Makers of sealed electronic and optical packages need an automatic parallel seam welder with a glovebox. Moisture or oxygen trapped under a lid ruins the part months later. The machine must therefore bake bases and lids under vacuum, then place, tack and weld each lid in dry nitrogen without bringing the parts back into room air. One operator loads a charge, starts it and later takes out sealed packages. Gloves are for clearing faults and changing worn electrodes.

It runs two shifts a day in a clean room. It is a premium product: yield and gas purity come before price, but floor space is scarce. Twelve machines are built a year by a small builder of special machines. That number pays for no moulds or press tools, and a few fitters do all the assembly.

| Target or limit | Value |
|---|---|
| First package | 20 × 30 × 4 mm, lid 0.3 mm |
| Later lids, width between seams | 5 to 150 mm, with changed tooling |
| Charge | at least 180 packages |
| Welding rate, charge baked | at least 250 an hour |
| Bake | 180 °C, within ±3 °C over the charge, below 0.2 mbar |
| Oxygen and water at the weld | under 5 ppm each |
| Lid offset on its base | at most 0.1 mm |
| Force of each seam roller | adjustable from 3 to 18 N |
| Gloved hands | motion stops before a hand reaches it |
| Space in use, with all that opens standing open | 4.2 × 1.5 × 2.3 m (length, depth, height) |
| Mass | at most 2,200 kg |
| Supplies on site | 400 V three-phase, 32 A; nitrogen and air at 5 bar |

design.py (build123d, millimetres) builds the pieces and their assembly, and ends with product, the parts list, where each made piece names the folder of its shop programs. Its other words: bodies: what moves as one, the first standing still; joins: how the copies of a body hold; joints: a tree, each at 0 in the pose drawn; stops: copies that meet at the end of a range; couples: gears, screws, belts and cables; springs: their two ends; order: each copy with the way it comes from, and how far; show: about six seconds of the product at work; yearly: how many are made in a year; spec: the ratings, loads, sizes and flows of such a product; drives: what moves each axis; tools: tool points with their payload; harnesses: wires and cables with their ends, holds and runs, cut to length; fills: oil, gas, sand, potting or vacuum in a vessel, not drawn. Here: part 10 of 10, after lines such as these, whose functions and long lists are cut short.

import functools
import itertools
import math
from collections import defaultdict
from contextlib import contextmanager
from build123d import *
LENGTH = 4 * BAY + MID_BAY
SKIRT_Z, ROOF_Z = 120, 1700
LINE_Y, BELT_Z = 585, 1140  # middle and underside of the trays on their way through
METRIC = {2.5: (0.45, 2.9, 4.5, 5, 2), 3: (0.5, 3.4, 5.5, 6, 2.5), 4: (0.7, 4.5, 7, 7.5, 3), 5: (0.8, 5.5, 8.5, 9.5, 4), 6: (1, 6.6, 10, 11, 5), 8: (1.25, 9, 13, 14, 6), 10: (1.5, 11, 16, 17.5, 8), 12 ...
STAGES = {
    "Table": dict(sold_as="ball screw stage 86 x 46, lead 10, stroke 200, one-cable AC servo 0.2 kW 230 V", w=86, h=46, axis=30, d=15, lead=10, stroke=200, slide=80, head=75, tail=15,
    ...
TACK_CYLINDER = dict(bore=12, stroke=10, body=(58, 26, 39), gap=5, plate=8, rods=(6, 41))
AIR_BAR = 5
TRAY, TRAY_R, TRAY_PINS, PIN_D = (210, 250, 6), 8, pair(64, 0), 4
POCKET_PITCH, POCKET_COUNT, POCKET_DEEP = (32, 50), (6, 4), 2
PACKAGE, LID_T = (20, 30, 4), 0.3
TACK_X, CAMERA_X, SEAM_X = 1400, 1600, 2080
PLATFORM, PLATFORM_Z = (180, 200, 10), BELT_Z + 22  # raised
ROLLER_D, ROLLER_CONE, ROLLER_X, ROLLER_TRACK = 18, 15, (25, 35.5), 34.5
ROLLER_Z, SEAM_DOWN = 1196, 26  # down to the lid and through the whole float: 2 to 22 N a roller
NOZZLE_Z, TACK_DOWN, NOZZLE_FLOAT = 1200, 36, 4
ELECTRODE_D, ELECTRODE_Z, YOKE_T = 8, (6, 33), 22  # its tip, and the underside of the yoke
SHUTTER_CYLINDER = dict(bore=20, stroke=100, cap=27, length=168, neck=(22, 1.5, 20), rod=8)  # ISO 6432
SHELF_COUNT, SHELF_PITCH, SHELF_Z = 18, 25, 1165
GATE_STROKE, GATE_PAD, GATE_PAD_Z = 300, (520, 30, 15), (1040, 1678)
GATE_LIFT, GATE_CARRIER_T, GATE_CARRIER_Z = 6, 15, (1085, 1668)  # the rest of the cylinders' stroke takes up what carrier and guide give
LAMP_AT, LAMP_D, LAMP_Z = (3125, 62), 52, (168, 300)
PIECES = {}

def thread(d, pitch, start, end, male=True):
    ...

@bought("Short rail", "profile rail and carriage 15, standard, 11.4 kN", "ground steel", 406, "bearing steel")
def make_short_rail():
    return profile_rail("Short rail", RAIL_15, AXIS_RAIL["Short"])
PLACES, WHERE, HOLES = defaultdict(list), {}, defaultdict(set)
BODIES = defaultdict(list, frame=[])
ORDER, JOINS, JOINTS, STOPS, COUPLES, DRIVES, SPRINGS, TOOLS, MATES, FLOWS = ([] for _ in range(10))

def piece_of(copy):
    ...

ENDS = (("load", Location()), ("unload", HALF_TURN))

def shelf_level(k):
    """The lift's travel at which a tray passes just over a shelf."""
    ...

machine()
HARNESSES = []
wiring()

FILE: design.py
# ============================== Product ==============================
for name, entry in PIECES.items():  # the tapped holes of bought units
    if "grams" in entry and (taps := [thread(d, METRIC[d][0], a, b, False) for kind, d, a, b in sorted(HOLES[name]) if kind == "tap"]):
        entry["threads"] = entry.get("threads", []) + taps


def both(part, value):
    return {f"{end} {part}": value for end, _ in ENDS}


def tables(height):
    return {"tack table": height, "seam table": height}


def rollers(pressed=0):
    """Raised, or on the lid with their springs pressed in so far."""
    return {"seam z": round(SEAM_TOUCH + pressed, 1) if pressed else 0, "left float": pressed, "right float": pressed}


def nozzle_on(z, pressed=1):
    return {"tack z": round(NOZZLE_Z - z + pressed, 1), "nozzle": pressed}


def electrodes(stroke):
    """Past the lid, the cylinder's stroke goes into their springs."""
    return {"tack electrodes": stroke, **dict.fromkeys(("front electrode", "rear electrode"), max(0, stroke + 1 - ELECTRODE_Z[0]))}


LID_TOP_Z = PLATFORM_Z + TRAY[2] - POCKET_DEEP + PACKAGE[2] + LID_T
SEAM_TOUCH = ROLLER_Z - ROLLER_D / 2 + 0.5 - LID_TOP_Z
ROW, COLUMN_STEP = POCKET_PITCH[1] / 2, POCKET_PITCH[0] / 2
PICK, PLACE = (CAMERA_X - TACK_X + side * COLUMN_STEP for side in (1, -1))
SHOW = [
    ({**tables(BELT_Z - PLATFORM_Z), **both("belt", 360)}, 0.4),
    ({**tables(0), **both("lift", shelf_level(2))}, 0.3),
    ({"tack x": PICK, "tack y": ROW, "seam y": ROW - 14, **both("lift", shelf_level(12))}, 1),
    ({**nozzle_on(LID_TOP_Z - PACKAGE[2]), **rollers(3), **both("fork", STAGES["Fork"]["stroke"])}, 0.8),
    ({**nozzle_on(NOZZLE_Z, 0), "seam y": ROW + 14, "left roller": -190, "right roller": 190}, 0.7),
    ({**rollers(), "tack x": 0, "picker turn": 90, **both("fork", 0)}, 0.8),
    ({"seam turn": 90, "seam x": ROW + COLUMN_STEP, "seam y": COLUMN_STEP - 9, "left width": -5, "right width": -5, "tack x": PLACE, "picker turn": 0, **both("lift", 0), **both("gate", GATE_STROKE)}, 1.3),
    ({**nozzle_on(LID_TOP_Z), **electrodes(TACK_CYLINDER["stroke"]), **both("gate leaf", GATE_LIFT)}, 0.5),
    ({**rollers(3), **nozzle_on(NOZZLE_Z, 0), **electrodes(0), **both("door clamp", 90)}, 0.5),
    ({"seam y": COLUMN_STEP + 9, "left roller": -310, "right roller": 310, **both("door", 90), **both("shutter", SHUTTER_CYLINDER["stroke"])}, 1),
]

product = {
    "name": "Automatic parallel seam welder with glovebox",
    "yearly": 12,
    "pieces": PIECES,
    "bodies": dict(BODIES),
    "joins": JOINS,
    "joints": JOINTS,
    "stops": STOPS,
    "couples": COUPLES,
    "springs": SPRINGS,
    "drives": DRIVES,
    "tools": TOOLS,
    "order": ORDER,
    # 400 V 3N~ 32 A comes through the cable inlet, the isolator and the main breaker to twelve branch breakers; the rail supply gives 24 V 20 A.
    #   Supply               Through                      To                                                   Harnesses
    #   400 V 3 x 9 A        contactor 1, weld supply     transformer, 8 V 3 kA to rollers and electrodes      Plant and roof, Weld lead, Weld circuit
    #   400 V 3 x 7.5 A      contactor 3, 48 V supply     18 fused relays, shelf heaters with thermocouples    Oven power, Bank, Heating
    #   230 V 6 A            contactor 2, servo drives    nine servos; brakes on the lifts and head slides     Motors, Station, Load bay, Unload bay
    #   230 V 2 x 3.2 A      load relays                  two vacuum pumps, blower, purifier heater            Oven power, Plant and roof
    #   230 V 2 x 0.5 A      branch breakers              temperature controllers, readout, five analysers     Oven power, Heating, Plant and roof
    #   24 V 2 x 4 A         stepper drives               forks, belts, width slides, picker                   Motors, Station, Load bay, Unload bay
    #   24 V 2.5 A           fuse, servo drives           their logic, encoders and the four brakes            Panel
    #   24 V 8 A             fuses, controller            valves, sensors, cameras, computers, lamps, fan      Control, Station, Load bay, Unload bay
    # The frame has an earth screw, and each of the three chambers an earth lead of its own (Plant and roof).
    # On any stop the safety relay opens both channels of the servos' safe stop (they brake, lose their torque after 70 ms and set their brakes), takes the torque off the steppers,
    # empties the valve islands through the safety exhaust valve, and takes the supply from the door clamps' valves. The three stop buttons and three panel interlocks also drop all three contactors.
    # It is reset only when the contactors' mirror contacts and the exhaust valve's switch have answered. The servos' logic, encoders and bus stay alive on 24 V.
    # The light curtain at the gloves makes such a stop and drops contactor 1; the switch of a lock's outer door stops that side's gate and fork, and the oven's also drops contactor 3.
    # The pressure transmitters hold the chambers at 3 to 6 mbar by the purge valve in the nitrogen manifold and by the vent valve (Control).
    # Air and nitrogen come at 5 bar through the two regulators (harness Gas); the cylinders inside the chambers run on nitrogen.
    "harnesses": HARNESSES,
    "show": [{"move": move, "seconds": seconds} for move, seconds in SHOW],
    "fills": [{"in": "Purifier shell-1", "of": "sand", "litres": 8.5}],  # beads of molecular sieve and copper catalyst
    "spec": {
        "size": [LENGTH, None, ROOF_Z + LAMP_Z[1]],
        "grams": 1600000,
        "mates": MATES,
        "flows": FLOWS,
        "vacuum": [copy for copy in WHERE if piece_of(copy) in ("Inner lock flange", "Outer lock flange", "Lock side", "Oven feed side", "Lock port side", "Lock top")],
        "mbar": 0.133,
        "bake_c": 200,
        "range_c": [20, 200],
        "hot": {"Purifier heater-1": 250, **{f"Shelf heater-{k + 1}": 210 for k in range(SHELF_COUNT)}},
        "bar": AIR_BAR,
        "volts": 400,
        "watts": 13500,
    },
}
